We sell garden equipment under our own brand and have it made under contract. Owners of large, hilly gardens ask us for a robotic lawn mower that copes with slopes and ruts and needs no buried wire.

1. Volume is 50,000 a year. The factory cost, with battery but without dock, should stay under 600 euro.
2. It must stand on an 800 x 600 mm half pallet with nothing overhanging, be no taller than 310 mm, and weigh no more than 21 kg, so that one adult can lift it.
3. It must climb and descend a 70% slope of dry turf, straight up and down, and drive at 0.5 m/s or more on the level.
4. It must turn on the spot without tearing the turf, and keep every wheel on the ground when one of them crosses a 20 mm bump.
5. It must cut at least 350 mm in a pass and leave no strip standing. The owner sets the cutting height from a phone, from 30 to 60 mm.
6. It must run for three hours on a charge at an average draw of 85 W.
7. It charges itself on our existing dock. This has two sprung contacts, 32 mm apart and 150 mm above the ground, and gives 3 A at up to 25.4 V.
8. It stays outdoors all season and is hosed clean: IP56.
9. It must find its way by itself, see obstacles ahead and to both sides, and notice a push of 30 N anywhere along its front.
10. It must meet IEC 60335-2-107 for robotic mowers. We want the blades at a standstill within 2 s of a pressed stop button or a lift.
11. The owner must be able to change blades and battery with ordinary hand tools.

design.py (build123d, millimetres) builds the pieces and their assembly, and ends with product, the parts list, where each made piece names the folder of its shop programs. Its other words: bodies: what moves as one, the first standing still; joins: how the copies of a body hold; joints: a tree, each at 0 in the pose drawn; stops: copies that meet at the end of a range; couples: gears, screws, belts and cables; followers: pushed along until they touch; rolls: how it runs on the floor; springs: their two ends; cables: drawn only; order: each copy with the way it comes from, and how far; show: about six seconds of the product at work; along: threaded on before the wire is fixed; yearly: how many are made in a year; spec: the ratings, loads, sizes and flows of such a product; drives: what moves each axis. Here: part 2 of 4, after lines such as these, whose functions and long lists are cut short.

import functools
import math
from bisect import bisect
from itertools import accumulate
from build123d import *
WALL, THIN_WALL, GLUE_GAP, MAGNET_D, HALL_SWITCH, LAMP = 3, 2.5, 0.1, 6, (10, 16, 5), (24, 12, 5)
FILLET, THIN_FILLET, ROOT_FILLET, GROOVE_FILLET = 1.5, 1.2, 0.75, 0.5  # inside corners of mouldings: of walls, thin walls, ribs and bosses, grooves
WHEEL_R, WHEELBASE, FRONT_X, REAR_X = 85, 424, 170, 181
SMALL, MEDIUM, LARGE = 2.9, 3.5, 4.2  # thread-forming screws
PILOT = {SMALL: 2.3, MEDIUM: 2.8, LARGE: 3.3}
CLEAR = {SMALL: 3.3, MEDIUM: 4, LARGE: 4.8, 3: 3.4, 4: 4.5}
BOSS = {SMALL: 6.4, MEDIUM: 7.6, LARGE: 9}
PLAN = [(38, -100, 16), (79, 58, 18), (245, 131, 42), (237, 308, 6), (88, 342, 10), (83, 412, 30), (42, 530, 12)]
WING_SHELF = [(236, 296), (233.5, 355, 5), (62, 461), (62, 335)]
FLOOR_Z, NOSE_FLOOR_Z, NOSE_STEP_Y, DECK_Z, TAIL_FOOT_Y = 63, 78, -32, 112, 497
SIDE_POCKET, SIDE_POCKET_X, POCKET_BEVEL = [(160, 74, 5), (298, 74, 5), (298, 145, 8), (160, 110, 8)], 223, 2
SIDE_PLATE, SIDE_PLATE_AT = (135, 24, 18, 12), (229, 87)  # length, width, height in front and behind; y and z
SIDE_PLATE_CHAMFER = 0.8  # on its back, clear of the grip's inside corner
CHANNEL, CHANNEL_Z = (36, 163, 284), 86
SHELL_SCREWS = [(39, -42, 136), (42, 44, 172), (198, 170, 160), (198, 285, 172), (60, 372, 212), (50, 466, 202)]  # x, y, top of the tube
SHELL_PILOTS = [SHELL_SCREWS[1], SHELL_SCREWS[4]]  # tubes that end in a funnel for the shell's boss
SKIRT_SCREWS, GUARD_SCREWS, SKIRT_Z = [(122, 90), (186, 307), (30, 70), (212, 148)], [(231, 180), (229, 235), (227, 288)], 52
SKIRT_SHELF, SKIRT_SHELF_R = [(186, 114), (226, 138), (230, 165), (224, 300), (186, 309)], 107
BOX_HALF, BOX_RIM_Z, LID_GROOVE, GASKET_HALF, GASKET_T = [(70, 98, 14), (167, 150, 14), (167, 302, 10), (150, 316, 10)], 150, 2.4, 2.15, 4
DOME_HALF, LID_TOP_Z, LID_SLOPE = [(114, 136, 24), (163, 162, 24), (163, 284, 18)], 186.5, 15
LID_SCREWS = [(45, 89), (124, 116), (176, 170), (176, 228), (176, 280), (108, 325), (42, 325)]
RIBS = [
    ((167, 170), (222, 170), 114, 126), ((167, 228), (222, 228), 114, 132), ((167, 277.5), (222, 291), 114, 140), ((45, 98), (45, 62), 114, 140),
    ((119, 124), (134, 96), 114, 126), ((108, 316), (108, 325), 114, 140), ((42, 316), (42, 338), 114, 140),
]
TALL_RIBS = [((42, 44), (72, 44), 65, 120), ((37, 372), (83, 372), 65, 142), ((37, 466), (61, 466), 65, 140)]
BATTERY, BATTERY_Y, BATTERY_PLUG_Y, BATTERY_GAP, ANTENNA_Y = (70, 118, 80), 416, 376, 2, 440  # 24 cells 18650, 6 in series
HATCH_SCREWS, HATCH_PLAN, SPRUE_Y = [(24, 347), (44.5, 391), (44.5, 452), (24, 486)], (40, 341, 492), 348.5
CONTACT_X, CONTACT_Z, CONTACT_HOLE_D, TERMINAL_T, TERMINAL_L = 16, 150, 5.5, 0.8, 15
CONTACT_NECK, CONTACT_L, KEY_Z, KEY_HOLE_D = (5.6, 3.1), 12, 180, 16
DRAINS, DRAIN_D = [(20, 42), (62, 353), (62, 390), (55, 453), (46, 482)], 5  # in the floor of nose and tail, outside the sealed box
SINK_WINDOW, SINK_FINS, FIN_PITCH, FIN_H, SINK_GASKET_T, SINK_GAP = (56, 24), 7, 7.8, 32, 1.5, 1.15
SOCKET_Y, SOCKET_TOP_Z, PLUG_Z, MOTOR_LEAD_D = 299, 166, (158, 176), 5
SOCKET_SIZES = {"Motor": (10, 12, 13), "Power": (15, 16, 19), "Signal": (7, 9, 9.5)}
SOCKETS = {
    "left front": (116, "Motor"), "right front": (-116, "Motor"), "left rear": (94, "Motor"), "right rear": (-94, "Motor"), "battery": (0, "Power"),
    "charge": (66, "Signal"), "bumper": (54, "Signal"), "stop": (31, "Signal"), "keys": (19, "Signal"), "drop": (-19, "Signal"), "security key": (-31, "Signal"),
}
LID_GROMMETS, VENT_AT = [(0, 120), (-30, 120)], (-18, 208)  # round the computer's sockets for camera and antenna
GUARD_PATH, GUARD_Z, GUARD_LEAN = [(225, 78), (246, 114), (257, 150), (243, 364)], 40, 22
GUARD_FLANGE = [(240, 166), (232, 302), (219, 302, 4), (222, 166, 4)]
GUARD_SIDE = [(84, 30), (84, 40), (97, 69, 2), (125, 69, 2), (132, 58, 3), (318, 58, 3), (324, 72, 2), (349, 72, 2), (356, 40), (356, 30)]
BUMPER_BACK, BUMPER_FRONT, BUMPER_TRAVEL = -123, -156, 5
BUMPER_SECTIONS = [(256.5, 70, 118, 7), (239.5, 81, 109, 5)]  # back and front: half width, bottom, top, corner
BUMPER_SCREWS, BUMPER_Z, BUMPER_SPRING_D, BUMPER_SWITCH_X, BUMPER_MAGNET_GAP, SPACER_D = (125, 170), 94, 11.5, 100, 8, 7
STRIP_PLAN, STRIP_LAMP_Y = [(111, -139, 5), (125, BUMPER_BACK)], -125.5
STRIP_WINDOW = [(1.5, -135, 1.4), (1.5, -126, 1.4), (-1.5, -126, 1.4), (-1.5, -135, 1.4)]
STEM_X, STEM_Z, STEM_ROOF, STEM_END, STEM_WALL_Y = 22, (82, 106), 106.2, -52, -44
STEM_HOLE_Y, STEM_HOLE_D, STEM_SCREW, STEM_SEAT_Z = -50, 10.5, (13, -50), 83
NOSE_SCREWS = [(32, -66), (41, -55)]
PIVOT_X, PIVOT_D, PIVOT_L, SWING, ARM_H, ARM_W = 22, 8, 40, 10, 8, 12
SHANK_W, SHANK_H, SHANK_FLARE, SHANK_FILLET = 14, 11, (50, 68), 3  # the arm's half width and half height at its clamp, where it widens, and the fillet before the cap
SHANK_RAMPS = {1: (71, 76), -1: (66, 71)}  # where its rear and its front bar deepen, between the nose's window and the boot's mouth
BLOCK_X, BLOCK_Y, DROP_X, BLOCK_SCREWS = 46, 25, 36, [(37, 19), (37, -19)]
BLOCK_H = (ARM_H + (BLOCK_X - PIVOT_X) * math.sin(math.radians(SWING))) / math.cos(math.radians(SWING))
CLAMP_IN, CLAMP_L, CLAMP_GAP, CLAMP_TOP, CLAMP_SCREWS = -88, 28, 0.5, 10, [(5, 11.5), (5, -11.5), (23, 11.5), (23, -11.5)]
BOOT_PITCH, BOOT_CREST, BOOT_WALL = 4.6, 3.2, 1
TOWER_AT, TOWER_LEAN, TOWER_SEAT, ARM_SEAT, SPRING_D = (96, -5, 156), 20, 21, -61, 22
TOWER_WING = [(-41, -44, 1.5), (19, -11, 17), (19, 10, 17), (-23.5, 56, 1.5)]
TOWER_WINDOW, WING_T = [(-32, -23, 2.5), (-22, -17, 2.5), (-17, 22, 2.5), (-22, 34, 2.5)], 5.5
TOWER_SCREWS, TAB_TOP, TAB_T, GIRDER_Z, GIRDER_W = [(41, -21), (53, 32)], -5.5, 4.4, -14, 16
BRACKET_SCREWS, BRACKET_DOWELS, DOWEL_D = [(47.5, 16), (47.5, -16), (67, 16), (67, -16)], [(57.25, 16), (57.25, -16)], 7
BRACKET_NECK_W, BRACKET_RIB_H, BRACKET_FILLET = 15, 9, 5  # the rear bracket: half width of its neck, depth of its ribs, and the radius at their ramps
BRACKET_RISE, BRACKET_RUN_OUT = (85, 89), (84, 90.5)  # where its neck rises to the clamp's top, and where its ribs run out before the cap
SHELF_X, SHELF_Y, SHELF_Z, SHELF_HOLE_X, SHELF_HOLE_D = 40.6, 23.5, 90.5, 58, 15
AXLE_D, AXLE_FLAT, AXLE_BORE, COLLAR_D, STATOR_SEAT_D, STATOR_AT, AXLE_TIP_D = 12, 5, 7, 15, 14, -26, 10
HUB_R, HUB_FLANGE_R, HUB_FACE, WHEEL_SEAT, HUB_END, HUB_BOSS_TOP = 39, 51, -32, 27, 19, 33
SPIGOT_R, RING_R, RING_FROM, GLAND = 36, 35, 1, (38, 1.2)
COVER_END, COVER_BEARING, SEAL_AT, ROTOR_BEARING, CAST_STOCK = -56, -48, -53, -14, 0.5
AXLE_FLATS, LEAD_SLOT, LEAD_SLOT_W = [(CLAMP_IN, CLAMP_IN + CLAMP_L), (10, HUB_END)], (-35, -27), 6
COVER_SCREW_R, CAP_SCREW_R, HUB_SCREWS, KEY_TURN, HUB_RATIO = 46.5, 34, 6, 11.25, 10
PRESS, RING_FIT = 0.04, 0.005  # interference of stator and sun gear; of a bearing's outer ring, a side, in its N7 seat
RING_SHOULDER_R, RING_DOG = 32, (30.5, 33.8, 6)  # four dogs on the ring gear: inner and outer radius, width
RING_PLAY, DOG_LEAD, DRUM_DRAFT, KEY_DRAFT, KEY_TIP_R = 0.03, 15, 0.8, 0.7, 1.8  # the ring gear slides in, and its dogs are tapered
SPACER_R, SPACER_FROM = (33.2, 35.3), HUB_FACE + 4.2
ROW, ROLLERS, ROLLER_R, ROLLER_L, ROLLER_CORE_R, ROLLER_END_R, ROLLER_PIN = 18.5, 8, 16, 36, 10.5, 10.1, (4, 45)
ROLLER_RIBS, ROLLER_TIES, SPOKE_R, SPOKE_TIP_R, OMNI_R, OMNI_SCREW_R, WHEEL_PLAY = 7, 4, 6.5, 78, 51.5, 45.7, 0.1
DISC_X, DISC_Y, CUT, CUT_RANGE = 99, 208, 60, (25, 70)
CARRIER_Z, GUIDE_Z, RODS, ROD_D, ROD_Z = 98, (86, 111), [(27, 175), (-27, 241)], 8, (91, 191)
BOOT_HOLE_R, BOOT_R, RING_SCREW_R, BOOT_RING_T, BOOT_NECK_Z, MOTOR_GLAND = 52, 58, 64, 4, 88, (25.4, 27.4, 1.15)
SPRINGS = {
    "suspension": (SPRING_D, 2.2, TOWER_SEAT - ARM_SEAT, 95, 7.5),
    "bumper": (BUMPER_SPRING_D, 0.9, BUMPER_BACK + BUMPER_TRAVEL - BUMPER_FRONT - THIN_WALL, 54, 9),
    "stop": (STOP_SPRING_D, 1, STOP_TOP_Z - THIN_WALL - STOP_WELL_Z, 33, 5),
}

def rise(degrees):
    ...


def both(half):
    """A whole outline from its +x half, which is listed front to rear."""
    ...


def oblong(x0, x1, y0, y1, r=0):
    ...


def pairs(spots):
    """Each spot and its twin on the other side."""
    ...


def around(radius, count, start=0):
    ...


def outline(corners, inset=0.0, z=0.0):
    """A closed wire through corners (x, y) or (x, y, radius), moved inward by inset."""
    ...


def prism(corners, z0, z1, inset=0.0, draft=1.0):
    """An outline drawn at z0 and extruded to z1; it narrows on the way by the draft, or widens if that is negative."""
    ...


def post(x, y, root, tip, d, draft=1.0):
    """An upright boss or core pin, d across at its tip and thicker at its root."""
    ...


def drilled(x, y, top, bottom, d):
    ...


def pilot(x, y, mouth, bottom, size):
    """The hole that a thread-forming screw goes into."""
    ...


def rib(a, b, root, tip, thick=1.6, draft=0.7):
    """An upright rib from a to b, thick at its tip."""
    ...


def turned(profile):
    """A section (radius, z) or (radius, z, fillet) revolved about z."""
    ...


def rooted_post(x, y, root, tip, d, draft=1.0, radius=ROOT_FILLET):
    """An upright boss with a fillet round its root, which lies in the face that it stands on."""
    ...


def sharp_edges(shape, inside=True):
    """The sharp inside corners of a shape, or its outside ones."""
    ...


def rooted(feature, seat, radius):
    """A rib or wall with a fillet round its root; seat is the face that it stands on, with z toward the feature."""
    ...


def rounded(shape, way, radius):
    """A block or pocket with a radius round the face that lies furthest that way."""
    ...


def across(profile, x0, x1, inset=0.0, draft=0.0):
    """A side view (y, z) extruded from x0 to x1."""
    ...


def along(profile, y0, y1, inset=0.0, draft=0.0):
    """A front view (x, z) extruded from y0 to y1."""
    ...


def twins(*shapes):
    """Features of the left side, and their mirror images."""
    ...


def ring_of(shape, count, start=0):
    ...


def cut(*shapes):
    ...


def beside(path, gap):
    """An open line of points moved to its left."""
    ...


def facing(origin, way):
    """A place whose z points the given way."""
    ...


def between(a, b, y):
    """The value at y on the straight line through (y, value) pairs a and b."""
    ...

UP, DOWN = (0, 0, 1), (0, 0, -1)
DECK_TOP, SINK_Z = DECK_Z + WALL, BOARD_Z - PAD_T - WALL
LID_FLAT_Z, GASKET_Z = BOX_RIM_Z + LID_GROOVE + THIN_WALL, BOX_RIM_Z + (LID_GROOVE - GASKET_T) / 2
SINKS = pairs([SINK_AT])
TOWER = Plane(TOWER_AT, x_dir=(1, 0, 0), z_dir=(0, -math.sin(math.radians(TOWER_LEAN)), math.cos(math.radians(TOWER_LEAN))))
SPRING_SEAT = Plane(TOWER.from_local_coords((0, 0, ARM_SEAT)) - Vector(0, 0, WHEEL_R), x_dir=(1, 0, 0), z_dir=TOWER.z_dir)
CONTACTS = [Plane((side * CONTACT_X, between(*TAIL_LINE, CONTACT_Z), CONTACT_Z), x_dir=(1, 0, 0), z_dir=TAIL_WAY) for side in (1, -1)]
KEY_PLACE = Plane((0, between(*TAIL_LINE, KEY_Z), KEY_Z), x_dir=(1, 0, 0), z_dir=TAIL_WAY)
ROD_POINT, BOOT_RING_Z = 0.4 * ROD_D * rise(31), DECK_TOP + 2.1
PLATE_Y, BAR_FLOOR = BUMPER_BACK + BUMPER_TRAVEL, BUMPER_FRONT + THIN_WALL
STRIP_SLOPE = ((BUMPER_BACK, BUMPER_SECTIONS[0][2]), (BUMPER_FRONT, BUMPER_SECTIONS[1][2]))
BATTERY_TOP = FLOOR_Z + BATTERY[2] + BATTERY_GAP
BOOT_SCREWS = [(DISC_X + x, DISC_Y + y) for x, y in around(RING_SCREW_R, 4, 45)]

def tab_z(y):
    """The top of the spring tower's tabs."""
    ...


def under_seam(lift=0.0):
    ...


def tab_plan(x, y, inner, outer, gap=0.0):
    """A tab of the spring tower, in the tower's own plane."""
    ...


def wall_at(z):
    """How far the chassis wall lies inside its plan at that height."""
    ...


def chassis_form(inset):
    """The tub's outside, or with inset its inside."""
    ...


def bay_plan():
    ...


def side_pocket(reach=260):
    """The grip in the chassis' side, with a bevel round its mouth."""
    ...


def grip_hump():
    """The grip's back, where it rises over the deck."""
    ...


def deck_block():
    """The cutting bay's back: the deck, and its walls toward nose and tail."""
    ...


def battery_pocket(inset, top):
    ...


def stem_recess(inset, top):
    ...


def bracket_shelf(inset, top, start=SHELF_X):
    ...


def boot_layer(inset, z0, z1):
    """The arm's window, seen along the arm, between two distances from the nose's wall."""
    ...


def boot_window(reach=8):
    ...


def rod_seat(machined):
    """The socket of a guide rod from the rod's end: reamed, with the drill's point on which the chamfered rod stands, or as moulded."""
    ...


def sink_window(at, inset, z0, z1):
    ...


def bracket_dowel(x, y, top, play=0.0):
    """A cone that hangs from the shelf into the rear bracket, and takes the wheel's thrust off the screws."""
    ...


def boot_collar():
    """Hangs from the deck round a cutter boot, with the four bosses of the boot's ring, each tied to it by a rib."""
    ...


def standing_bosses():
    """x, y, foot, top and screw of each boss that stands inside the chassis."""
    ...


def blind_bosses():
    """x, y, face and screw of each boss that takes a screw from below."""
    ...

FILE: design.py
@functools.cache
def make_chassis(machined=True):
    """The grey tub: nose, cutting bay under a deck, the sealed box on that deck, and the tail with its battery pocket."""
    half, front, rear = CHANNEL
    channel, sill = oblong(-half, half, front, rear, 8), SIDE_POCKET[0][1] - WALL
    grip = oblong(SIDE_POCKET_X - THIN_WALL - 0.6, 270, SIDE_POCKET[0][0] - THIN_WALL, SIDE_POCKET[1][0] + THIN_WALL, 3)
    backs = [battery_pocket(-THIN_WALL, BATTERY_TOP + WALL), stem_recess(-THIN_WALL, STEM_ROOF + WALL), *twins(bracket_shelf(-THIN_WALL, SHELF_Z + WALL, BATTERY[0] / 2 - 10))]
    pockets = [battery_pocket(0, BATTERY_TOP), stem_recess(0, STEM_ROOF), *twins(bracket_shelf(0, SHELF_Z))]
    box_wall = prism(both(BOX_HALF), BOX_RIM_Z, DECK_Z + 1, -1, -0.6) - prism(both(BOX_HALF), BOX_RIM_Z, DECK_Z + 1, 1, 0.6)
    deck, tubes = Plane.XY.offset(DECK_TOP), pairs(SHELL_SCREWS)
    with BuildPart() as bay:
        add(prism(bay_plan(), FLOOR_Z - 1, DECK_Z, wall_at(FLOOR_Z) + 2.3, 0.6))
        cut(rounded(prism(channel, DECK_TOP, CHANNEL_Z, -WALL, 2), DOWN, FILLET + WALL), *twins(prism(grip, DECK_TOP, sill, draft=0.6)))
        fillet([edge for edge in sharp_edges(bay.part, inside=False) if edge.center().Z > FLOOR_Z], FILLET)
        cut(
            *[post(x, y, DECK_TOP, FLOOR_Z, BOSS[MEDIUM], 0.6) for x, y in pairs(SKIRT_SCREWS + GUARD_SCREWS)],
            *twins(boot_collar()),
        )
    with BuildPart() as room:
        add(chassis_form(WALL))
        cut(deck_block(), *twins(grip_hump()), *[rounded(back, UP, FILLET + THIN_WALL) for back in backs])
        add(prism(channel, DECK_TOP, CHANNEL_Z + WALL, draft=2))
    with BuildPart() as chassis:
        add(chassis_form(0))
        add(twins(prism(WING_SHELF, 220, 140, -0.5, 0.6) - under_seam(-WALL)))
        add(under_seam(), mode=Mode.INTERSECT)
        cut(room.part)
        fillet(sharp_edges(chassis.part), FILLET)
        add(rooted(box_wall, deck, FILLET))
        add([
            *[post(x, y, foot - 1, top, BOSS[size], 0.6) for x, y, foot, top, size in standing_bosses()],
            *[post(x, y, face + 1, face + 14, BOSS[size]) for x, y, face, size in blind_bosses()],
            *twins(*[rib(*row, 1.5, 0.55) for row in RIBS], *[rib(*row, 1, 0.55) for row in TALL_RIBS]),
            *[post(x, y, tube_foot(x, y) + 1, top, 12.4, 0.6) for x, y, top in tubes],
            *[post(x, y, top - 1, top + WALL, 12.2) for x, y, top in pairs(SHELL_PILOTS)],
            *[rooted(sink_window(at, -2, DECK_Z + 1, SINK_Z - SINK_GAP), deck, THIN_FILLET) for at in SINKS],
            *[post(x, y, CHANNEL_Z + 1, CUT_RANGE[0] + GUIDE_Z[0], ROD_D + 5.5) for x, y in RODS],
            *[post(x, y, DECK_Z + 1, BOOT_RING_Z, BOSS[MEDIUM]) for x, y in pairs(BOOT_SCREWS)],
        ])
        cut(bay.part, *[rounded(pocket, UP, THIN_FILLET) for pocket in pockets], *twins(side_pocket(), boot_window()))
        add([bracket_dowel(x, WHEELBASE + y, SHELF_Z) for x, y in pairs(BRACKET_DOWELS)])
        cut(
            *[post(x, y, top + WALL, top, BOSS[MEDIUM] + 0.4, 22) for x, y, top in pairs(SHELL_PILOTS)],
            *[post(x, WHEELBASE + y, SHELF_Z + WALL + 1, SHELF_Z - 2, DOWEL_D - 4, 3) for x, y in pairs(BRACKET_DOWELS)],
            *[sink_window(at, 0, DECK_Z - 1, SINK_Z) for at in SINKS],
            *[pilot(x, y, top, top - min(top - foot + 1, 13), size) for x, y, foot, top, size in standing_bosses()],
            *[post(x, y, DECK_Z - 1, BOX_RIM_Z - 15, 3.6, 0.6) for x, y in pairs(LID_SCREWS)],
            *[pilot(x, y, face, face + 12, size) for x, y, face, size in blind_bosses()],
            *[post(x, y, tube_foot(x, y) - 1, top - WALL, 8, 0.6) for x, y, top in tubes],
            *[drilled(x, y, top + 1, top - WALL - 1, CLEAR[MEDIUM]) for x, y, top in tubes],
            *[Pos(x, y, ROD_Z[0]) * rod_seat(machined) for x, y in RODS],
            *[pilot(x, y, FLOOR_Z, FLOOR_Z + 11, MEDIUM) for x, y in pairs(SKIRT_SCREWS)],
            *[post(x, y, DECK_TOP + 1, FLOOR_Z + 13.5, 3.8, 0.6) for x, y in pairs(SKIRT_SCREWS)],
            *[pilot(x, y, FLOOR_Z, FLOOR_Z + 9.5, MEDIUM) for x, y in pairs(GUARD_SCREWS)],
            *[pilot(x, y, BOOT_RING_Z, DECK_Z - 6, MEDIUM) for x, y in pairs(BOOT_SCREWS)],
            *[drilled(x, DISC_Y, DECK_TOP + 1, DECK_Z - 1, 2 * BOOT_HOLE_R) for x in (DISC_X, -DISC_X)],
            *[drilled(x, WHEELBASE, SHELF_Z + 4, SHELF_Z - 1, SHELF_HOLE_D) for x in (SHELF_HOLE_X, -SHELF_HOLE_X)],
            drilled(0, BATTERY_PLUG_Y, BATTERY_TOP + 4, BATTERY_TOP - 1, 14),
            drilled(0, STEM_HOLE_Y, STEM_ROOF + 4, STEM_ROOF - 1, STEM_HOLE_D),
            *[drilled(x, y, FLOOR_Z + 4, FLOOR_Z - 1, DRAIN_D) for x, y in pairs(DRAINS)],
            *[plane * drilled(0, 0, 1, -WALL - 1, CONTACT_HOLE_D) for plane in CONTACTS if machined],
            *[KEY_PLACE * drilled(0, 0, 1, -WALL - 1, KEY_HOLE_D)] * machined,
        )
    return chassis.part


def tube_foot(x, y):
    return NOSE_FLOOR_Z if y < NOSE_STEP_Y else DECK_Z if abs(x) > DISC_X else FLOOR_Z


def seal_plan(gap=0.0):
    half, across_row = SOCKETS["left front"][0] + 10 + gap, 10 + gap
    return oblong(-half, half, SOCKET_Y - across_row, SOCKET_Y + across_row, 5 + gap)


def make_lid():
    """Lid of the sealed box, domed over the lift. No lead is fast to it: it comes down over the sockets of drive board and computer.."""
    box, groove_top, crown = both(BOX_HALF), BOX_RIM_Z + LID_GROOVE, LID_TOP_Z - THIN_WALL
    with BuildPart() as lid:
        add([prism(box, BOX_RIM_Z - 2, LID_FLAT_Z, -4.4), rounded(prism(both(DOME_HALF), groove_top, LID_TOP_Z, 0, LID_SLOPE), UP, THIN_FILLET + THIN_WALL)])
        fillet(sharp_edges(lid.part), THIN_FILLET)
        add([post(x, y, BOX_RIM_Z, BOX_RIM_Z + WALL, 12) for x, y in pairs(LID_SCREWS)])
        cut(
            rounded(prism(box, BOX_RIM_Z - 2, groove_top, 4), UP, ROOT_FILLET),
            rounded(prism(both(DOME_HALF), groove_top, crown, THIN_WALL, LID_SLOPE), UP, THIN_FILLET),
            rounded(prism(box, BOX_RIM_Z - 2, groove_top, -2.1) - prism(box, BOX_RIM_Z - 2, groove_top, 2.1, -1), UP, GROOVE_FILLET),
        )
        add([rooted_post(x, y, root, tip, ROD_D + 5.5) for x, y in RODS for root, tip in ((crown, CUT_RANGE[1] + GUIDE_Z[1]), (LID_TOP_Z, ROD_Z[1] + WALL))])
        cut(
            *[post(x, y, CUT_RANGE[1] + GUIDE_Z[1], ROD_Z[1] + 0.4, ROD_D + 0.05, 0.6) for x, y in RODS],
            *[drilled(x, y, BOX_RIM_Z + 6, BOX_RIM_Z - 1, CLEAR[MEDIUM]) for x, y in pairs(LID_SCREWS)],
            *[drilled(x, y, LID_FLAT_Z + 1, groove_top - 1, 10) for x, y in LID_GROMMETS],
            drilled(*VENT_AT, LID_TOP_Z + 1, crown - 1, 12),
            prism(seal_plan(), LID_FLAT_Z + 1, groove_top - 1, draft=0),
        )
    return lid.part


def make_lid_gasket():
    """Closed-cell silicone sponge, soft enough not to bow the lid between its screws. Drawn free, midway in its gap: it is wedged in the lid's groove, and the rim of the box squeezes it by 1.6."""
    with BuildPart() as gasket:
        add(prism(both(BOX_HALF), GASKET_Z, GASKET_Z + GASKET_T, -GASKET_HALF, 0))
        cut(prism(both(BOX_HALF), GASKET_Z - 1, GASKET_Z + GASKET_T + 1, GASKET_HALF, 0))
    return gasket.part


def make_cable_seal():
    """Silicone strip, drawn free, that is squeezed into the lid from below. Each socket finds a funnel, and stretches its hole by a tenth.."""
    under = BOX_RIM_Z + LID_GROOVE
    with BuildPart() as seal:
        add([prism(seal_plan(0.7), under, LID_FLAT_Z + 1, draft=0), prism(seal_plan(1.8), under, under - 1.5, draft=0)])
        for x, kind in SOCKETS.values():
            d = 0.9 * SOCKET_SIZES[kind][0]
            cut(drilled(x, SOCKET_Y, LID_FLAT_Z + 2, under - 2, d), post(x, SOCKET_Y, under - 1.5, under, d, 35))
    return seal.part


def make_side_plate():
    """The hollow name bar that fills the foot of each grip; its face follows the chassis' side."""
    length, width, front, rear = SIDE_PLATE
    plan = oblong(-length / 2, length / 2, -width / 2, width / 2, 5)

    def under_face(depth):
        return along([(-length / 2, -1), (length / 2, -1), (length / 2, rear - depth), (-length / 2, front - depth)], -width, width)

    with BuildPart() as plate:
        add([prism(plan, 0, 1.4, draft=0), prism(plan, 1.4, front, draft=5) & under_face(0)])
        chamfer(plate.faces().sort_by(Axis.Z)[0].edges(), SIDE_PLATE_CHAMFER)
        cut(rounded(prism(plan, 0, front, 2, 5) & under_face(2), UP, THIN_FILLET))
    return plate.part


def make_bay_skirt():
    """Black rim of the cutting bay; its combs straighten the grass and keep toes out, and a shelf on each side closes in on the blades' circle."""
    edge, plate = wall_at(FLOOR_Z) + 0.5, FLOOR_Z - WALL
    start, way = Vector(PLAN[1][:2]), (Vector(PLAN[2][:2]) - Vector(PLAN[1][:2])).normalized()
    inward = Vector(-way.Y, way.X)
    roots = [start + way * (36 + 14 * k) + inward * (edge + 1.5) for k in range(9)]
    teeth = [rib(tuple(p), tuple(p + inward * 12), plate + 1, SKIRT_Z - 2, 1.9) for p in roots if (p + inward * 9 - Vector(SKIRT_SCREWS[0])).length > 7]
    with BuildPart() as skirt:
        add(prism(bay_plan(), FLOOR_Z, SKIRT_Z, edge, 3))
        cut(rounded(prism(bay_plan(), plate, SKIRT_Z, edge + 3.1, -1), UP, FILLET), prism(bay_plan(), FLOOR_Z + 1, SKIRT_Z, edge + 17, 0))
        add(twins(*teeth, prism(SKIRT_SHELF, plate, FLOOR_Z, draft=0) - drilled(DISC_X, DISC_Y, FLOOR_Z + 1, plate - 1, 2 * SKIRT_SHELF_R)))
        cut(*[drilled(x, y, FLOOR_Z + 1, plate - 1, CLEAR[MEDIUM]) for x, y in pairs(SKIRT_SCREWS + GUARD_SCREWS)])
    return skirt.part


def guard_ridge(inset):
    """The guard's long ridge, with the ears that its side view shapes."""
    sections = []
    for z in (GUARD_Z - bool(inset), 73 - 4.5 * inset):
        outer = beside(GUARD_PATH, (z - GUARD_Z) * rise(GUARD_LEAN) + inset * 1.08)
        inner = beside(GUARD_PATH, 17.2 - (z - GUARD_Z) * rise(1) - inset)
        bends = (0, 60, 60, 0)
        sections.append(outline([(*p, r) for p, r in zip(outer + inner[::-1], bends + bends)], z=z))
    return Solid.make_loft(sections, ruled=True) & across(GUARD_SIDE, 190, 270, inset)


@functools.cache
def make_left_guard():
    """Orange toe guard: a hollow ribbed ridge with two ears, a lip that stands outside the skirt, and a flange under it."""
    with BuildPart() as hollow:
        add(guard_ridge(THIN_WALL))
        fillet([edge for edge in sharp_edges(hollow.part, inside=False) if edge.center().Z > GUARD_Z], ROOT_FILLET)
        cut(prism(bay_plan(), SKIRT_Z - THIN_WALL, 80, -1, -1), prism(oblong(220, 262, 246, 302), SKIRT_Z - THIN_WALL, 80, draft=-1))
        cut(*[rib((220, y), (262, y), 62, GUARD_Z + 1, 1.2, 0.6) for y in range(150, 320, 24)])
    with BuildPart() as guard:
        add(guard_ridge(0) - prism(bay_plan(), SKIRT_Z, 80, wall_at(FLOOR_Z) - 0.2, -2))
        add([prism(GUARD_FLANGE, GUARD_Z, GUARD_Z + THIN_WALL), prism([(226, 86, 1), (228, 90, 1), (208, 90, 1.9), (208, 86, 1.9)], GUARD_Z, GUARD_Z + 5)])
        fillet([edge for edge in sharp_edges(guard.part) if edge.center().Y > GUARD_PATH[1][1] and edge.length > 20], THIN_FILLET)
        add([prism(oblong(x - 6.2, x + 8.5, y - 6.2, y + 6.2, 5), GUARD_Z, SKIRT_Z - 0.3) for x, y in GUARD_SCREWS])
        add([post(x, y, SKIRT_Z - 1, FLOOR_Z - WALL, 8.2) for x, y in GUARD_SCREWS])
        cut(hollow.part)
        cut(*[post(x, y, SKIRT_Z - WALL - 1, FLOOR_Z, CLEAR[MEDIUM], 0.6) for x, y in GUARD_SCREWS], *[post(x, y, GUARD_Z - 1, SKIRT_Z - WALL, 7.4) for x, y in GUARD_SCREWS])
    return guard.part


def make_right_guard():
    with BuildPart() as guard:
        add(make_left_guard())
        mirror(about=Plane.YZ, mode=Mode.REPLACE)
    return guard.part


def make_nose_cover():
    """Closes the nose from below. The stem of the bumper's carrier lies on its two rails, and is screwed to two bosses; two holes drain it, and pass the shell's front screws."""
    rear = NOSE_STEP_Y - 1
    over_floor = across([(-110, 77), (rear + 5, 67), (rear + 5, 90), (-110, 90)], -70, 70)

    def form(inset):
        plan = both([PLAN[0], (between(PLAN[0][1::-1], PLAN[1][1::-1], rear), rear, 6 if inset else 4)])
        return prism(plan, NOSE_FLOOR_Z, 55, wall_at(NOSE_FLOOR_Z) + 0.3 + inset, 2) & across([(-110, 76), (rear + 5, 66), (rear + 5, 90), (-110, 90)], -70, 70, inset)

    floor = Plane(form(2.2).faces().sort_by(Axis.Z)[0]).reverse()
    rail = rib((STEM_SCREW[0], -94), STEM_SCREW, 60, STEM_Z[0] - 0.1, 2)
    with BuildPart() as hollow:
        add(rounded(form(2.2), DOWN, THIN_FILLET))
        cut(*twins(*[rooted(post(x, y, 60, NOSE_FLOOR_Z + 1, 11) & over_floor, floor, THIN_FILLET) for x, y in NOSE_SCREWS]))
    with BuildPart() as cover:
        add(form(0))
        cut(hollow.part)
        add(twins(rooted(rail & over_floor, floor, ROOT_FILLET)))
        add(twins(rooted(post(*STEM_SCREW, 60, STEM_Z[0], 10.8) & over_floor, floor, THIN_FILLET), post(*STEM_SCREW, STEM_Z[0] - 1, STEM_SEAT_Z, 9)))
        cut(
            *twins(post(*STEM_SCREW, 60, STEM_SEAT_Z - WALL, 7.4), drilled(*STEM_SCREW, STEM_SEAT_Z + 1, 70, CLEAR[MEDIUM])),
            *[post(x, y, 60, NOSE_FLOOR_Z - WALL, 7.4) for x, y in pairs(NOSE_SCREWS)],
            *[drilled(x, y, NOSE_FLOOR_Z + 1, 70, CLEAR[MEDIUM]) for x, y in pairs(NOSE_SCREWS)],
            *twins(drilled(*SHELL_SCREWS[0][:2], 60, NOSE_FLOOR_Z, 8)),
        )
    return cover.part


def hatch_seal_plan(gap=0.0):
    x, y = BATTERY[0] / 2 + 1.4, BATTERY[1] / 2 + 1.4
    return oblong(-x - gap, x + gap, BATTERY_Y - y - gap, BATTERY_Y + y + gap, 4 + gap)


def make_battery_hatch():
    """Ribbed door under the tail, with ears that keep its long sides on the gasket; the battery stands on it, and a dimple clears the stub of the chassis' sprue."""
    half, front, rear = HATCH_PLAN
    with BuildPart() as hatch:
        add(prism(oblong(-half - 0.4, half + 0.4, front, rear, 6), FLOOR_Z, FLOOR_Z - 4, draft=2))
        add(twins(*[prism(oblong(half - 4, x + 5.5, y - 5.5, y + 5.5, 4), FLOOR_Z, FLOOR_Z - 4, draft=2) for x, y in HATCH_SCREWS if x > half]))
        add([rib((x, front + 14), (x, rear - 14), FLOOR_Z - 3, FLOOR_Z - 8, 2, 2) for x in range(-30, 31, 15)])
        cut(prism(hatch_seal_plan(3), FLOOR_Z, FLOOR_Z - 1.6, draft=0) - prism(hatch_seal_plan(-0.8), FLOOR_Z, FLOOR_Z - 1.6, draft=0))
        cut(*[post(x, y, FLOOR_Z - 5, FLOOR_Z + 1, CLEAR[MEDIUM], 0.6) for x, y in pairs(HATCH_SCREWS)], drilled(0, SPRUE_Y, FLOOR_Z, FLOOR_Z - 0.8, 7.4))
    return hatch.part


def make_hatch_gasket():
    """Drawn free, 2 thick in a groove of 1.6."""
    with BuildPart() as gasket:
        add(prism(hatch_seal_plan(2.35), FLOOR_Z - 1.6, FLOOR_Z + 0.4, draft=0))
        cut(prism(hatch_seal_plan(-0.15), FLOOR_Z - 2, FLOOR_Z + 1, draft=0))
    return gasket.part


def contact_profile(shank):
    neck, length = CONTACT_NECK
    return [(0, -CONTACT_L), (shank / 2, -CONTACT_L), (shank / 2, -length), (neck / 2, -length), (neck / 2, 0), (4.5, 0), (4.5, 1.4), (3, 2.4), (0, 2.4)]


def make_charging_contact():
    """Plated brass stud that meets the dock's springs. Its knurled neck is pressed into the wall and stands through it, so that the M4 nut clamps the terminal on metal."""
    with BuildPart() as contact:
        add(turned(contact_profile(4)))
    return contact.part


# ---------------------------------------------------------------- bumper


def bumper_outline(k):
    half, low, high, r = BUMPER_SECTIONS[k]
    return oblong(-half, half, low, high, r)


def bumper_screws():
    return [side * x for x in BUMPER_SCREWS for side in (1, -1)]


def bumper_axis(x, y):
    return facing((x, y, BUMPER_Z), (0, 1, 0))


def strip_plan(rear):
    return both([STRIP_PLAN[0], (between(STRIP_PLAN[0][1::-1], STRIP_PLAN[1][::-1], rear), rear)])


def make_bumper_bar():
    """White bar, hollow from behind, with a notch for the lamp strip. It floats on four spacers, and two tubes hold its magnets."""
    reach, magnet = BUMPER_BACK - BUMPER_FRONT, PLATE_Y - HALL_SWITCH[2] - BUMPER_MAGNET_GAP - BUMPER_FRONT
    bosses, tubes = ([bumper_axis(x, BUMPER_FRONT) for x in places] for places in (bumper_screws(), (BUMPER_SWITCH_X, -BUMPER_SWITCH_X)))
    with BuildPart() as bar:
        for inset, mode in ((0, Mode.ADD), (THIN_WALL, Mode.SUBTRACT)):
            ends = ((0, inset * 1.08, BUMPER_BACK), (1, inset * 0.75, BUMPER_FRONT + inset))
            add(Solid.make_loft([Plane.XZ * outline(bumper_outline(k), gap, -y) for k, gap, y in ends], ruled=True), mode=mode)
            if not inset:
                fillet(bar.faces().sort_by(Axis.Y)[0].edges(), 2.5)
        fillet(sharp_edges(bar.part), THIN_FILLET)
        add([*[axis * post(0, 0, 1, reach, BOSS[MEDIUM], 0.6) for axis in bosses], *[axis * post(0, 0, 1, magnet, MAGNET_D + 2.6, 0.6) for axis in tubes]])
        cut(
            *[axis * post(0, 0, reach, THIN_WALL + 2.5, PILOT[MEDIUM] - 0.35, 0.5) for axis in bosses],
            *[axis * (drilled(0, 0, magnet, magnet - 3, MAGNET_D + GLUE_GAP) + post(0, 0, magnet, THIN_WALL, MAGNET_D - 1.4, 0.6)) for axis in tubes],
            prism(strip_plan(BUMPER_BACK + 1), 105, 125, draft=0),
        )
    return bar.part


def make_lamp_strip():
    """Lies 0.8 under the bar's top, and ends short of its rim. A small raised window stands over the lamp."""
    ends = (STRIP_PLAN[0][1] - 1, BUMPER_BACK + 1)

    def slab(top):
        return across([(y, between(*STRIP_SLOPE, y) - depth) for depth, way in ((top, 1), (2.8, -1)) for y in ends[::way]], -130, 130)

    with BuildPart() as strip:
        add(prism(strip_plan(BUMPER_BACK - 0.5), 105, 125, GLUE_GAP / 2, 0) & slab(0.8))
        add(prism(STRIP_WINDOW, 105, 125, draft=0) & slab(0.2))
    return strip.part


def stem_seats(bottom=STEM_Z[0] - 1):
    """The flat under the two ears of the stem, and their pilot holes."""
    return prism(oblong(-STEM_X, STEM_X, STEM_SCREW[1] - 5.5, STEM_WALL_Y + 1), STEM_SEAT_Z, bottom, draft=0) + twins(pilot(*STEM_SCREW, STEM_SEAT_Z - 1, STEM_SEAT_Z + 12, MEDIUM))


def make_bumper_carrier():
    """Black back plate with finned ends. Two deep ribs carry a knock to the stem, whose ears butt on the nose and take two screws."""
    back, (low, high), ear, r = PLATE_Y + WALL, STEM_Z, STEM_SCREW[0], SPACER_D / 2 + 0.4
    stem = oblong(0.1 - STEM_X, STEM_X - 0.1, low, high, 4.7)
    half, bands = BUMPER_SECTIONS[0][0], [(low, low + 2.6), (high - 2.6, high)]
    ahead, behind = facing((0, PLATE_Y, 0), (0, -1, 0)), facing((0, back, 0), (0, 1, 0))
    front_ribs = [along(oblong(x, half - 20, *band, 1), PLATE_Y, PLATE_Y - 23, draft=1) for x, band in zip((20 - half, 4), bands)]
    fins = [along(oblong(half - 21, half - gap, z - 1.3, z + 1.3, 1), back - 1, -91, draft=0.7) for z, gap in ((74, 2.5), (78.5, 1), (83.3, 1), (89, 1), (95, 1))]
    with BuildPart() as carrier:
        add(along(bumper_outline(0), PLATE_Y, back, draft=1))
        add([rooted(along(oblong(2 - half, half - 2, *band, 1), back - 1, back + 10, 0.1, 0.7), behind, THIN_FILLET) for band in bands])
        add([rooted(front_ribs[0], ahead, THIN_FILLET), *twins(rooted(front_ribs[1], ahead, THIN_FILLET))])
        add(twins(*[rooted(fin, behind, ROOT_FILLET) for fin in fins]))
        add(rooted(along(stem, back - 1, STEM_END, -0.1, 0.5), behind, FILLET))
        cut(rounded(along(stem, PLATE_Y - 2, STEM_END - THIN_WALL, 2.6, 0.5), (0, 1, 0), THIN_FILLET))
        add(twins(along(oblong(ear - 3.6, ear + 3.6, STEM_SEAT_Z - 0.4, STEM_SEAT_Z + 13.5, 1), STEM_END - 1, STEM_WALL_Y - 0.1, draft=0.6)))
        cut(
            *[along(oblong(x - r - 0.5, x + r + 0.5, BUMPER_Z - r, BUMPER_Z + r, r - 0.2), PLATE_Y - 1, back + 1) for x in bumper_screws()],
            bumper_axis(0, STEM_END) * drilled(0, 0, 1, -WALL - 1, STEM_HOLE_D + 1),
            stem_seats(),
        )
    return carrier.part


# ---------------------------------------------------------------- suspension and axle clamps


def axle_axis(x):
    return facing((x, 0, 0), (1, 0, 0))


def clamp_half(x, boss):
    """The upper half of an axle clamp from x outward, round an axle at z = 0: a saddle, a flange and four bosses."""
    saddle = axle_axis(x) * Solid.make_cylinder(10, CLAMP_L) & prism(oblong(x, x + CLAMP_L, -12, 12), CLAMP_GAP, 11, 0.1, 2)
    flange = prism(oblong(x, x + CLAMP_L, -16.5, 16.5, 5), CLAMP_GAP, CLAMP_GAP + 4, draft=2.5)
    return [saddle, flange, *[post(x + u, y, CLAMP_GAP + 1, boss, 8.6, 2) for u, y in CLAMP_SCREWS]]


def axle_groove(x, flat):
    """The axle's seat; with flat it keys the axle against the motor's torque."""
    return axle_axis(x - 1) * Solid.make_cylinder(AXLE_D / 2, CLAMP_L + 2) & prism(oblong(x - 0.9, x + CLAMP_L + 0.9, -8, 8), -1, AXLE_FLAT if flat else 8, draft=4)


def make_axle_clamp():
    """Cap of an axle clamp, with a hollow boss and two dimples on its saddle."""
    with BuildPart() as clamp:
        add(clamp_half(0, CLAMP_GAP + 5))
        add(post(CLAMP_L / 2, 0, 8, CLAMP_TOP + 0.8, 7.4, 5))
        cut(post(CLAMP_L / 2, 0, CLAMP_TOP + 1, 8, 3, 5), *[post(u, 0, CLAMP_TOP + 1, 8.8, 2.6, 8) for u, y in CLAMP_SCREWS if y > 0])
        cut(axle_groove(0, False), *[post(u, y, 8, 0, CLEAR[4] - 0.1, 3) for u, y in CLAMP_SCREWS], *[post(u, y, 12, CLAMP_GAP + 5, 7.6, 3) for u, y in CLAMP_SCREWS])
    return clamp.part


def arm_bar(side, x):
    """One of two bars with room for the motor's lead between them, drafted both ways from the parting. It grows toward the clamp at x, where its lower half runs out in a fillet before the cap."""
    slot, end, step, (start, full) = ARM_W - 5, x + CLAMP_SCREWS[0][0], x - 2, SHANK_RAMPS[side]
    plan = [(PIVOT_X, slot), (end, slot), (end, SHANK_W), (SHANK_FLARE[1], SHANK_W), (SHANK_FLARE[0], ARM_W), (PIVOT_X, ARM_W)]
    ramp = [(0, ARM_H), (start, ARM_H), (full, SHANK_H)]
    under = [*[(u, -z) for u, z in ramp], (step - 0.1, -SHANK_H), (step + 0.5, CLAMP_GAP, SHANK_FILLET), (end + 1, CLAMP_GAP)]
    over = [*ramp, (x + 0.5, SHANK_H), (x + 2.5, CLAMP_TOP), (end + 1, CLAMP_TOP)]
    upper, lower = (prism([(u, side * y) for u, y in plan], CLAMP_GAP, tip, draft=3) for tip in (SHANK_H + 1, -SHANK_H - 1))
    return (upper + lower) & along(under + over[::-1], -SHANK_W - 1, SHANK_W + 1)


def clamp_threads(x):
    return [drilled(x + u, y, CLAMP_GAP - 1, CLAMP_TOP, 4) for u, y in CLAMP_SCREWS]


def eye_pin(root):
    """The core pin that leaves stock for the reamer in the arm's eye."""
    return facing((PIVOT_X, 0, 0), (0, 1, 0)) * post(0, 0, root, ARM_W + 1, PIVOT_D, 1.5)

@functools.cache
def make_left_arm(machined=True):
    """Swing arm, round the front axle's height: pivot eye, open shank, axle clamp and the spring's seat."""
    x = FRONT_X + CLAMP_IN
    seat = SPRING_SEAT
    eye = facing((PIVOT_X, -ARM_W, 0), (0, 1, 0))
    boss = facing((PIVOT_X, -ARM_W, CLAMP_GAP), (0, 1, 0)) * Solid.make_cylinder(ARM_H, 2 * ARM_W)
    web = oblong(PIVOT_X, PIVOT_X + 20, -ARM_W + 1, ARM_W - 1)
    with BuildPart() as arm:
        add(boss & (prism(oblong(0, 50, -ARM_W, ARM_W), CLAMP_GAP, 9, draft=3) + prism(oblong(0, 50, -ARM_W, ARM_W), CLAMP_GAP, -9, draft=3)))
        add([*[arm_bar(side, x) for side in SHANK_RAMPS], prism(web, CLAMP_GAP, 5.5, draft=3), *clamp_half(x, CLAMP_TOP)])
        add(post(seat.origin.X, seat.origin.Y, CLAMP_GAP, 22, 24.5, 1.5) - seat * post(0, 0, 0, 30, 60, 0))
        add(seat * post(0, 0, -1, 5, 13, 23))
        cut(
            axle_groove(x, True),
            post(seat.origin.X, seat.origin.Y - 0.5, 0, 24, 6.5, 2.5),
            prism(oblong(seat.origin.X - 7, seat.origin.X + 7, seat.origin.Y + 1.5, seat.origin.Y + 8.5, 3), 0, 11, draft=3.5),
            post(DROP_X, 0, 6, 2.5, MAGNET_D + GLUE_GAP, 5),
        )
        if machined:
            cut(eye * drilled(0, 0, -1, 2 * ARM_W + 1, PIVOT_D + 2), *clamp_threads(x))
        else:
            cut(eye_pin(-ARM_W - 1))
    return arm.part


def make_right_arm(machined=True):
    with BuildPart() as arm:
        add(make_left_arm(machined))
        mirror(about=Plane.YZ, mode=Mode.REPLACE)
    return arm.part


def make_rear_bracket(machined=True):
    """Carries a rear axle from a shelf in the tail, on two dowels; the motor's lead and plug pass between its two ribs. Where these run out before the cap, the neck has risen to the clamp's top."""
    x, top = REAR_X + CLAMP_IN, SHELF_Z - WHEEL_R
    end = x + CLAMP_SCREWS[0][0]
    plate = oblong(SHELF_X + 1, 80, 1.5 - SHELF_Y, SHELF_Y - 1.5, 5)
    sides = (9.6, -9.6)
    under = [(SHELF_X, -BRACKET_RIB_H), (BRACKET_RUN_OUT[0], -BRACKET_RIB_H, BRACKET_FILLET), (BRACKET_RUN_OUT[1], CLAMP_GAP, BRACKET_FILLET), (end + 1, CLAMP_GAP)]
    over = [(SHELF_X, top), (BRACKET_RISE[0], top, BRACKET_FILLET), (BRACKET_RISE[1], CLAMP_TOP), (end + 1, CLAMP_TOP)]
    profile = along(under + over[::-1], -SHELF_Y, SHELF_Y)
    with BuildPart() as bracket:
        add([prism(plate, CLAMP_GAP, top, draft=2.5), *clamp_half(x, CLAMP_TOP)])
        add(prism(oblong(76, end, -BRACKET_NECK_W, BRACKET_NECK_W), CLAMP_GAP, CLAMP_TOP + 1, draft=2.5) & profile)
        add([prism(oblong(SHELF_X + 3, end, y - 2.2, y + 2.2), CLAMP_GAP, -BRACKET_RIB_H - 1, draft=2.5) & profile for y in sides])
        cut(
            axle_groove(x, True),
            prism(oblong(50, x + 0.3, -6.9, 6.9), CLAMP_GAP, CLAMP_TOP, draft=-3),
            *[post(u, y, top + 1, 0, CLEAR[LARGE] - 0.2, 3) for u, y in BRACKET_SCREWS],
            *[bracket_dowel(u, y, top, 0.08) for u, y in BRACKET_DOWELS],
        )
        if machined:
            cut(*clamp_threads(x))
    return bracket.part


def make_pivot_block():
    """One of two like halves that clamp the pivot pins, each with a lug at one end of them."""
    cheeks = [oblong(-BLOCK_X, BLOCK_X, side * (ARM_W + 0.2), side * (ARM_W + 3.2)) for side in (1, -1)]
    rims = [oblong(-BLOCK_X, BLOCK_X, side * 17.4, side * 20) for side in (1, -1)]
    lugs = [oblong(x - 5.5, x + 5.5, PIVOT_L / 2 - 1, PIVOT_L / 2 + 2) for x in (PIVOT_X, -PIVOT_X)]
    with BuildPart() as block:
        add(prism(oblong(-BLOCK_X, BLOCK_X, -BLOCK_Y, BLOCK_Y, 3), BLOCK_H, BLOCK_H + WALL))
        add([prism(wall, BLOCK_H, 0, draft=0.6) for wall in cheeks + rims])
        fillet(sharp_edges(block.part), ROOT_FILLET)
        add([prism(wall, BLOCK_H, 0, draft=0.6) for wall in lugs] + [rib((0, -ARM_W - 1), (0, ARM_W + 1), BLOCK_H + 1, 0, 2)])
        add([post(x, y, BLOCK_H + 1, 0, 11.6, 0.6) for x, y in pairs(BLOCK_SCREWS)])
        cut(
            *[facing((x, 0, 0), (0, 1, 0)) * drilled(0, 0, -BLOCK_Y, PIVOT_L / 2 + 0.2, PIVOT_D) for x in (PIVOT_X, -PIVOT_X)],
            *[post(x, y, BLOCK_H + 4, WALL, 8.1, 0.6) for x, y in pairs(BLOCK_SCREWS)],
            *[drilled(x, y, WALL + 1, -1, CLEAR[MEDIUM]) for x, y in pairs(BLOCK_SCREWS)],
        )
    return block.part


def boot_folds():
    """Crests and roots of the bellows: inset from the window, and both distances from the wall."""
    crests = [(2 * k - 3.5, k * BOOT_PITCH, k * BOOT_PITCH + BOOT_CREST) for k in range(3)]
    return crests, [(inset + 4.5, end, start + BOOT_PITCH) for inset, start, end in crests[:-1]]


def boot_hollow():
    crests, roots = boot_folds()
    with BuildPart() as hollow:
        add([boot_layer(inset + BOOT_WALL, start + BOOT_WALL, end - BOOT_WALL) for inset, start, end in crests])
        add([boot_layer(inset + BOOT_WALL, start - BOOT_WALL, end + BOOT_WALL) for inset, start, end in [(0.2, -WALL - 1, 0), *roots]])
        add(across(oblong(-SHANK_W, SHANK_W, WHEEL_R - SHANK_H, WHEEL_R + SHANK_H), 60, 100, 0.45))
    return hollow.part


def make_arm_boot():
    """Rubber bellows whose bead snaps behind the nose's wall. Its end is stretched over the arm, and its three folds bend as the arm swings."""
    crests, roots = boot_folds()
    with BuildPart() as boot:
        add([boot_layer(*layer) for layer in [(-0.8, -WALL - 1.5, -WALL), (-0.1, -WALL, 0), *crests, *roots]])
        cut(boot_hollow())
    return boot.part


def wing(bottom, inset=0.0):
    """The tower's bracket, with its draft carried down to that level."""
    return prism(TOWER_WING, 0, bottom, 0.2 + inset, -2)


def girder_plan(x, y):
    """From a tab's screw in the shell, past the end of the window, to the spring's cup."""
    (_, front, _), (_, rear, _), (start, _, _), _ = tab_plan(x, y, 6.3, 9)
    bend = [(-13, front), (6, -14), (0, 0), (-14, rear)] if front < 0 else [(-23, front), (-10, 4), (12, 8), (-13.5, rear)]
    return [(start, front), *bend, (start, rear)]


@functools.cache
def make_left_tower():
    """Spring tower on its triangular bracket, along its own axis. Two deep channels under the bracket carry the spring's push through the shell's flank, and end in screwed tabs."""
    crest = across([(-12, 22), (12, 22), (10, 39, 9), (-10, 39, 9)], -6, 6)
    crest = crest.fillet(3, [edge for edge in crest.edges() if edge.center().Z > 23 and edge.bounding_box().size.X < 1])
    ridge = crest & prism(oblong(-6.1, 6.1, -14, 14), 21, 41, 0.1, 1)
    pocket = across([(-9.3, 12), (9.3, 12), (7.3, 36, 6), (-7.3, 36, 6)], -7, 7) & prism(oblong(-4, 4, -14, 14), 12, 37, draft=2)
    girders = [girder_plan(x, y) for x, y in TOWER_SCREWS]
    with BuildPart() as hollow:
        add(prism(TOWER_WING, -WING_T, -3.6, THIN_WALL))
        cut(*[prism(plan, -3, -WING_T - 1, draft=0.7) for plan in girders], drilled(0, 0, -3, -WING_T - 1, 54))
        add([prism(plan, GIRDER_Z, -3.6, 2.6) for plan in girders])
        cut(prism(TOWER_WINDOW, -3, TAB_TOP - WALL, -3.3), prism(oblong(-90, 0, -60, 60), -3, TAB_TOP - WALL, draft=0) - wing(TAB_TOP - WALL, THIN_WALL))
    with BuildPart() as tower:
        add(wing(-WING_T))
        cut(prism(TOWER_WING, 1, -0.6, 3, 0) - prism(TOWER_WINDOW, -1, 2, -1.5, 0) - drilled(0, 0, -1, 2, 37.2), prism(TOWER_WINDOW, 1, -WING_T, draft=1))
        add([prism(plan, TAB_TOP, GIRDER_Z, draft=0.7) for plan in girders])
        cut(hollow.part)
        add([prism(tab_plan(x, y, -6.5, 9), TAB_TOP, TAB_TOP - TAB_T, draft=0.7) for x, y in TOWER_SCREWS])
        add([turned([(0, -16), (16.8, -16), (17.3, TAB_TOP), (16, 21, 2), (11, 25, 2), (0, 25)]), ridge])
        cut(post(0, 0, -17, TOWER_SEAT - 5, SPRING_D + 1.8, 3.3), pocket)
        cut(post(0, 0, TOWER_SEAT - 5.1, TOWER_SEAT - 3, SPRING_D, 22), post(0, 0, TOWER_SEAT - 4, TOWER_SEAT, SPRING_D - 0.09, 1))  # the spring's end coil is wedged in this seat
        for x, y in TOWER_SCREWS:
            at = TOWER.to_local_coords(Vector(x, y, tab_z(y) - 2))
            cut(post(at.X, at.Y, TAB_TOP - TAB_T - 1, TAB_TOP + 1, 5.2, 0.6), TOWER.to_local_coords(post(x, y, tab_z(y) - 9, tab_z(y) - 3.3, 7, 22)))
    return tower.part


def make_right_tower():
    with BuildPart() as tower:
        add(make_left_tower())
        mirror(about=Plane.YZ, mode=Mode.REPLACE)
    return tower.part


def make_spring(outer, wire, length):
    with BuildPart() as spring:
        with BuildSketch():
            Circle(outer / 2)
            Circle(outer / 2 - wire, mode=Mode.SUBTRACT)
        extrude(amount=length)
    return spring.part


def make_suspension_spring():
    return make_spring(*SPRINGS["suspension"][:3])


def make_bumper_spring():
    return make_spring(*SPRINGS["bumper"][:3])


def make_stop_spring():
    return make_spring(*SPRINGS["stop"][:3])


# ---------------------------------------------------------------- hub motor, along its axle


def drum_r(z):
    return HUB_R - (z + WHEEL_SEAT) * rise(DRUM_DRAFT)


def key_r(z):
    return KEY_TIP_R + (HUB_END + 2 - z) * rise(KEY_DRAFT)


def hub_keys():
    return [post(x, y, -WHEEL_SEAT - 1, HUB_END + 2, 2 * KEY_TIP_R, KEY_DRAFT) for x, y in around(HUB_R - 0.5, 4, KEY_TURN)]


def hub_bore():
    """The shell's machined inside from its mouth: O-ring gland, cover pilot, ring gear seat, and the seat of a 6900 bearing."""
    gland, depth = GLAND
    return [
        (gland, HUB_FACE), (gland, HUB_FACE + depth), (SPIGOT_R, HUB_FACE + depth), (SPIGOT_R, HUB_FACE + 6), (RING_R + 0.4, HUB_FACE + 7),
        (RING_R + 0.4, RING_FROM - 1), (RING_R, RING_FROM), (RING_R, HUB_END - 2), (RING_SHOULDER_R, HUB_END - 2), (RING_SHOULDER_R - 0.2, HUB_END),
        (11.5, HUB_END), (11 - RING_FIT, HUB_END + 0.5), (11 - RING_FIT, HUB_END + 6), (9, HUB_END + 6),
    ]


def ring_dogs(gap, root, tip):
    """Tapered at their flanks, so that they find the notches when the shell is turned on the ring."""
    inner, outer, width = RING_DOG
    halves = [width / 2 + gap - (z - HUB_END + 2) * rise(DOG_LEAD) for z in (root, tip)]
    ends = [outline(oblong(inner - gap + slope, outer + gap - slope, -half, half, 0.6), z=z) for half, z, slope in zip(halves, (root, tip), (-0.1, 0.1))]
    return ring_of(Solid.make_loft(ends, ruled=True), 4, 30)


def make_hub_shell(stock=0.0):
    """Die-cast drum that turns with the wheel; notches in its shoulder take the ring gear's dogs. With stock, the casting."""
    outside = [(0, HUB_END + 10), (14.5, HUB_END + 10, 2), (15, HUB_END + 3.5, 1), (drum_r(HUB_END + 3.5), HUB_END + 3.5, 1.5), (HUB_R, -WHEEL_SEAT), (HUB_FLANGE_R - 0.2, -WHEEL_SEAT), (HUB_FLANGE_R, HUB_FACE - stock)]
    cast = [(SPIGOT_R - stock, HUB_FACE - stock), (RING_R - stock + 0.4, HUB_FACE + 6), (RING_R - stock - 0.3, HUB_END - 2 - stock), (RING_SHOULDER_R + 0.05, HUB_END - 2 - stock), (RING_SHOULDER_R - 0.2, HUB_END), (11 - stock, HUB_END), (10.6 - stock, HUB_END + 6 - stock), (9, HUB_END + 6 - stock)]
    with BuildPart() as shell:
        add(turned([*outside, *(cast if stock else hub_bore()), (8.8, HUB_END + 7.5), (0, HUB_END + 7.5)]))
        add([post(x, y, HUB_END + 1, HUB_BOSS_TOP, 7.4, 1.5) for x, y in around(CAP_SCREW_R, HUB_SCREWS)])
        add([*ring_of(rib((14, 0), (CAP_SCREW_R - 2, 0), HUB_END + 2, HUB_END + 9, 2, 2), HUB_SCREWS), *hub_keys()])
        cut(*ring_dogs(0.15, HUB_END - 3, HUB_END))
        if not stock:
            cut(*[drilled(x, y, HUB_BOSS_TOP, HUB_BOSS_TOP - 9.5, 3) for x, y in around(CAP_SCREW_R, HUB_SCREWS)])
            cut(*[drilled(x, y, HUB_FACE, -WHEEL_SEAT, 3) for x, y in around(COVER_SCREW_R, HUB_SCREWS)])
    return shell.part


def cover_bore():
    """Seats of the 6001 bearing and of the shaft seal."""
    top = COVER_BEARING + 8
    return [(14.5, top), (14 - RING_FIT, top - 0.5), (14 - RING_FIT, COVER_BEARING), (11, COVER_BEARING), (11, SEAL_AT), (8, SEAL_AT)]


def cover_pilot():
    r = SPIGOT_R - 0.02
    return [(r - 0.5, HUB_FACE + 4), (r, HUB_FACE + 3.5), (r, HUB_FACE), (HUB_FLANGE_R, HUB_FACE)]


def make_hub_cover(stock=0.0):
    """Ribbed die-cast end of the hub motor; with stock, the casting."""
    top, flange = COVER_BEARING + 8, HUB_FACE - WALL
    outside = [(HUB_FLANGE_R - 0.2, flange), (42.3, flange), (42, flange - 4, 2), (18, top - 3.5, 1), (17.5, COVER_END, 1.5), (7.7, COVER_END)]
    cast_bore = [(14 - stock, top), (13.5 - stock, COVER_BEARING + stock), (11 - stock, COVER_BEARING + stock), (10.6 - stock, SEAL_AT + stock), (8, SEAL_AT + stock)]
    cast_pilot = [(SPIGOT_R + stock, HUB_FACE + 4), (SPIGOT_R + stock + 0.2, HUB_FACE + stock), (HUB_FLANGE_R, HUB_FACE + stock)]
    inside = [(19, top), (32.8, flange - 1.5, 1), (33.4, HUB_FACE + 4)]
    fin = Solid.make_loft([Wire.make_polygon([(r, s * (0.8 + drop * rise(2)), z + drop) for s, drop in ((1, 0), (-1, 0), (-1, depth), (1, depth))]) for r, z, depth in ((16.5, -52, 10), (33, -40.2, 1))], ruled=True)
    with BuildPart() as cover:
        add(turned([*outside, *(cast_bore if stock else cover_bore())[::-1], *inside, *(cast_pilot if stock else cover_pilot())]))
        add(ring_of(fin, 12, 15))
        cut(*[post(x, y, flange - 1, HUB_FACE + 1, CLEAR[3], 4) for x, y in around(COVER_SCREW_R, HUB_SCREWS)])
    return cover.part


def make_gear_spacer():
    """Sleeve round the rotor, from the cover's pilot to the ring gear."""
    inner, outer = SPACER_R
    with BuildPart() as spacer:
        add(turned([(inner, SPACER_FROM), (outer, SPACER_FROM), (outer - 0.35, RING_FROM), (inner + 0.35, RING_FROM)]))
    return spacer.part


def axle_profile():
    """Clamped end with the seal's and the 6001's seat, collar, stator seat, seat of rotor bearings and planet carrier, seat of the 6900."""
    r, collar, seat, tip, shoulder = AXLE_D / 2, COLLAR_D / 2, STATOR_SEAT_D / 2, AXLE_TIP_D / 2, COVER_BEARING + 8
    return [
        (r - 0.5, CLAMP_IN), (r, CLAMP_IN + 0.5), (r, shoulder), (collar, shoulder), (collar, STATOR_AT), (seat, STATOR_AT),
        (seat, ROTOR_BEARING - 0.3), (seat - 0.3, ROTOR_BEARING), (r, ROTOR_BEARING),
        (r, HUB_END - 0.3), (r - 0.3, HUB_END), (tip, HUB_END), (tip, HUB_END + 5.5), (tip - 0.5, HUB_END + 6),
    ]


def make_axle():
    """Hollow standing axle. Flats key it to the clamp and to the planet carrier; the lead leaves the bore by a slot."""
    with BuildPart() as axle:
        add(turned([(AXLE_BORE / 2, CLAMP_IN), *axle_profile(), (0, HUB_END + 6), (0, LEAD_SLOT[0] + AXLE_BORE * 0.18), (AXLE_BORE / 2, LEAD_SLOT[0])]))
        cut(*[prism(oblong(-8, 8, AXLE_FLAT, 9), z0, z1, draft=0) for z0, z1 in AXLE_FLATS])
        with BuildSketch(Plane.XZ.offset(2)):
            with Locations((0, sum(LEAD_SLOT) / 2)):
                SlotOverall(LEAD_SLOT[1] - LEAD_SLOT[0] + LEAD_SLOT_W, LEAD_SLOT_W, rotation=90)
        extrude(amount=-10, mode=Mode.SUBTRACT)
    return axle.part


# ---------------------------------------------------------------- wheels, along their axles

ROLLER_PITCH_R = WHEEL_R - ROLLER_R


def make_roller_core():
    """Nylon spool that runs on the pin, with end play for its swelling in the wet."""
    half, bore = ROLLER_L / 2, ROLLER_PIN[0] / 2 + 0.1
    side = [(bore + 2.2, 1), (bore + 1.9, half - 0.2), (bore + 0.15, half - 0.2), (bore, half / 3)]
    rim = [(ROLLER_END_R, half - 0.5), (ROLLER_END_R - 1.5, half - 0.5), (ROLLER_END_R - 1.8, 1)]
    upper = [*rim, *side]
    with BuildPart() as core:
        add(turned([(ROLLER_CORE_R, 0), *upper, *[(r, -z) for r, z in upper[::-1]]]))
    return core.part


def make_roller_tread():
    """Ribbed barrel, whose outline lies on the wheel's circle; low ties cross its grooves."""
    half = ROLLER_L / 2 - 0.5
    pitch, groove, ends = 2 * half / ROLLER_RIBS, 1.7, half - 2

    def crown(z):
        return math.sqrt(WHEEL_R**2 - z**2) - ROLLER_PITCH_R

    with BuildPart() as tread:
        with BuildSketch(Plane.XZ):
            with BuildLine():
                ThreePointArc((crown(half), -half), (crown(0), 0), (crown(half), half))
                Polyline((crown(half), half), (ROLLER_END_R, half), (ROLLER_CORE_R, 0), (ROLLER_END_R, -half), (crown(half), -half))
            make_face()
            with Locations([(crown(z) - 1.6, z) for z in (pitch * k - half for k in range(1, ROLLER_RIBS))]):
                Rectangle(4, groove, align=(Align.MIN, Align.CENTER), mode=Mode.SUBTRACT)
        revolve(axis=Axis.Z)
        add(ring_of(along([(ROLLER_CORE_R + 1, -ends), *[(crown(z) - 0.5, z) for z in (-ends, -ends / 2, ends / 2, ends)], (ROLLER_CORE_R + 1, ends)], -0.8, 0.8), ROLLER_TIES))
    return tread.part


def pin_beds():
    d, length = ROLLER_PIN
    return ring_of(facing((ROLLER_PITCH_R, 0, 0), (0, 1, 0)) * drilled(0, 0, length / 2 + 0.2, -length / 2 - 0.2, d), ROLLERS)


def omni_half(height, hand, corner):
    """Half of a row's spider, from the rollers' plane: a ring channel, and eight half spokes with the beds of the pins. Bore and keyways fit the hub motor at the far face."""
    seat = hand * height - ROW
    bore, keyway = drum_r(seat) + WHEEL_PLAY, key_r(seat) + WHEEL_PLAY / 2
    step, end = 360 / ROLLERS, ROLLER_L / 2 + 0.25
    arch = turned([(OMNI_R - 1, 0), (SPOKE_TIP_R, 0), (SPOKE_TIP_R, SPOKE_R, SPOKE_R - 0.3), (OMNI_R - 1, SPOKE_R + 0.8)])
    gap = prism(oblong(40, 100, -end, end), 0, 9, draft=-1)
    keys = around(HUB_R - 0.5, 4, hand * KEY_TURN)
    with BuildPart() as half:
        add(arch)
        cut(*ring_of(gap, ROLLERS))
        add(turned([(bore + height * rise(DRUM_DRAFT), 0), (OMNI_R, 0), (OMNI_R - 0.2, height), (OMNI_R - 2.1, height), (OMNI_R - 2.3, WALL, corner), (42.3, WALL, corner), (42.1, height), (bore, height)]))
        add([post(x, y, 0, height, 9, 0.6) - post(0, 0, -1, 30, 2 * HUB_R + 1.4, 0) for x, y in keys])
        cut(*pin_beds(), *[post(x, y, -1, height, 2 * keyway, KEY_DRAFT) for x, y in keys])
        cut(*[post(x, y, 0, SPOKE_R - 2.3, d) for r, d in ((ROLLER_PITCH_R + 3, 7), (ROLLER_PITCH_R - 6.5, 7)) for x, y in around(r, ROLLERS, step / 2)])
    return half.part


def omni_screws(hand):
    return around(OMNI_SCREW_R, 4, hand * 67.5)
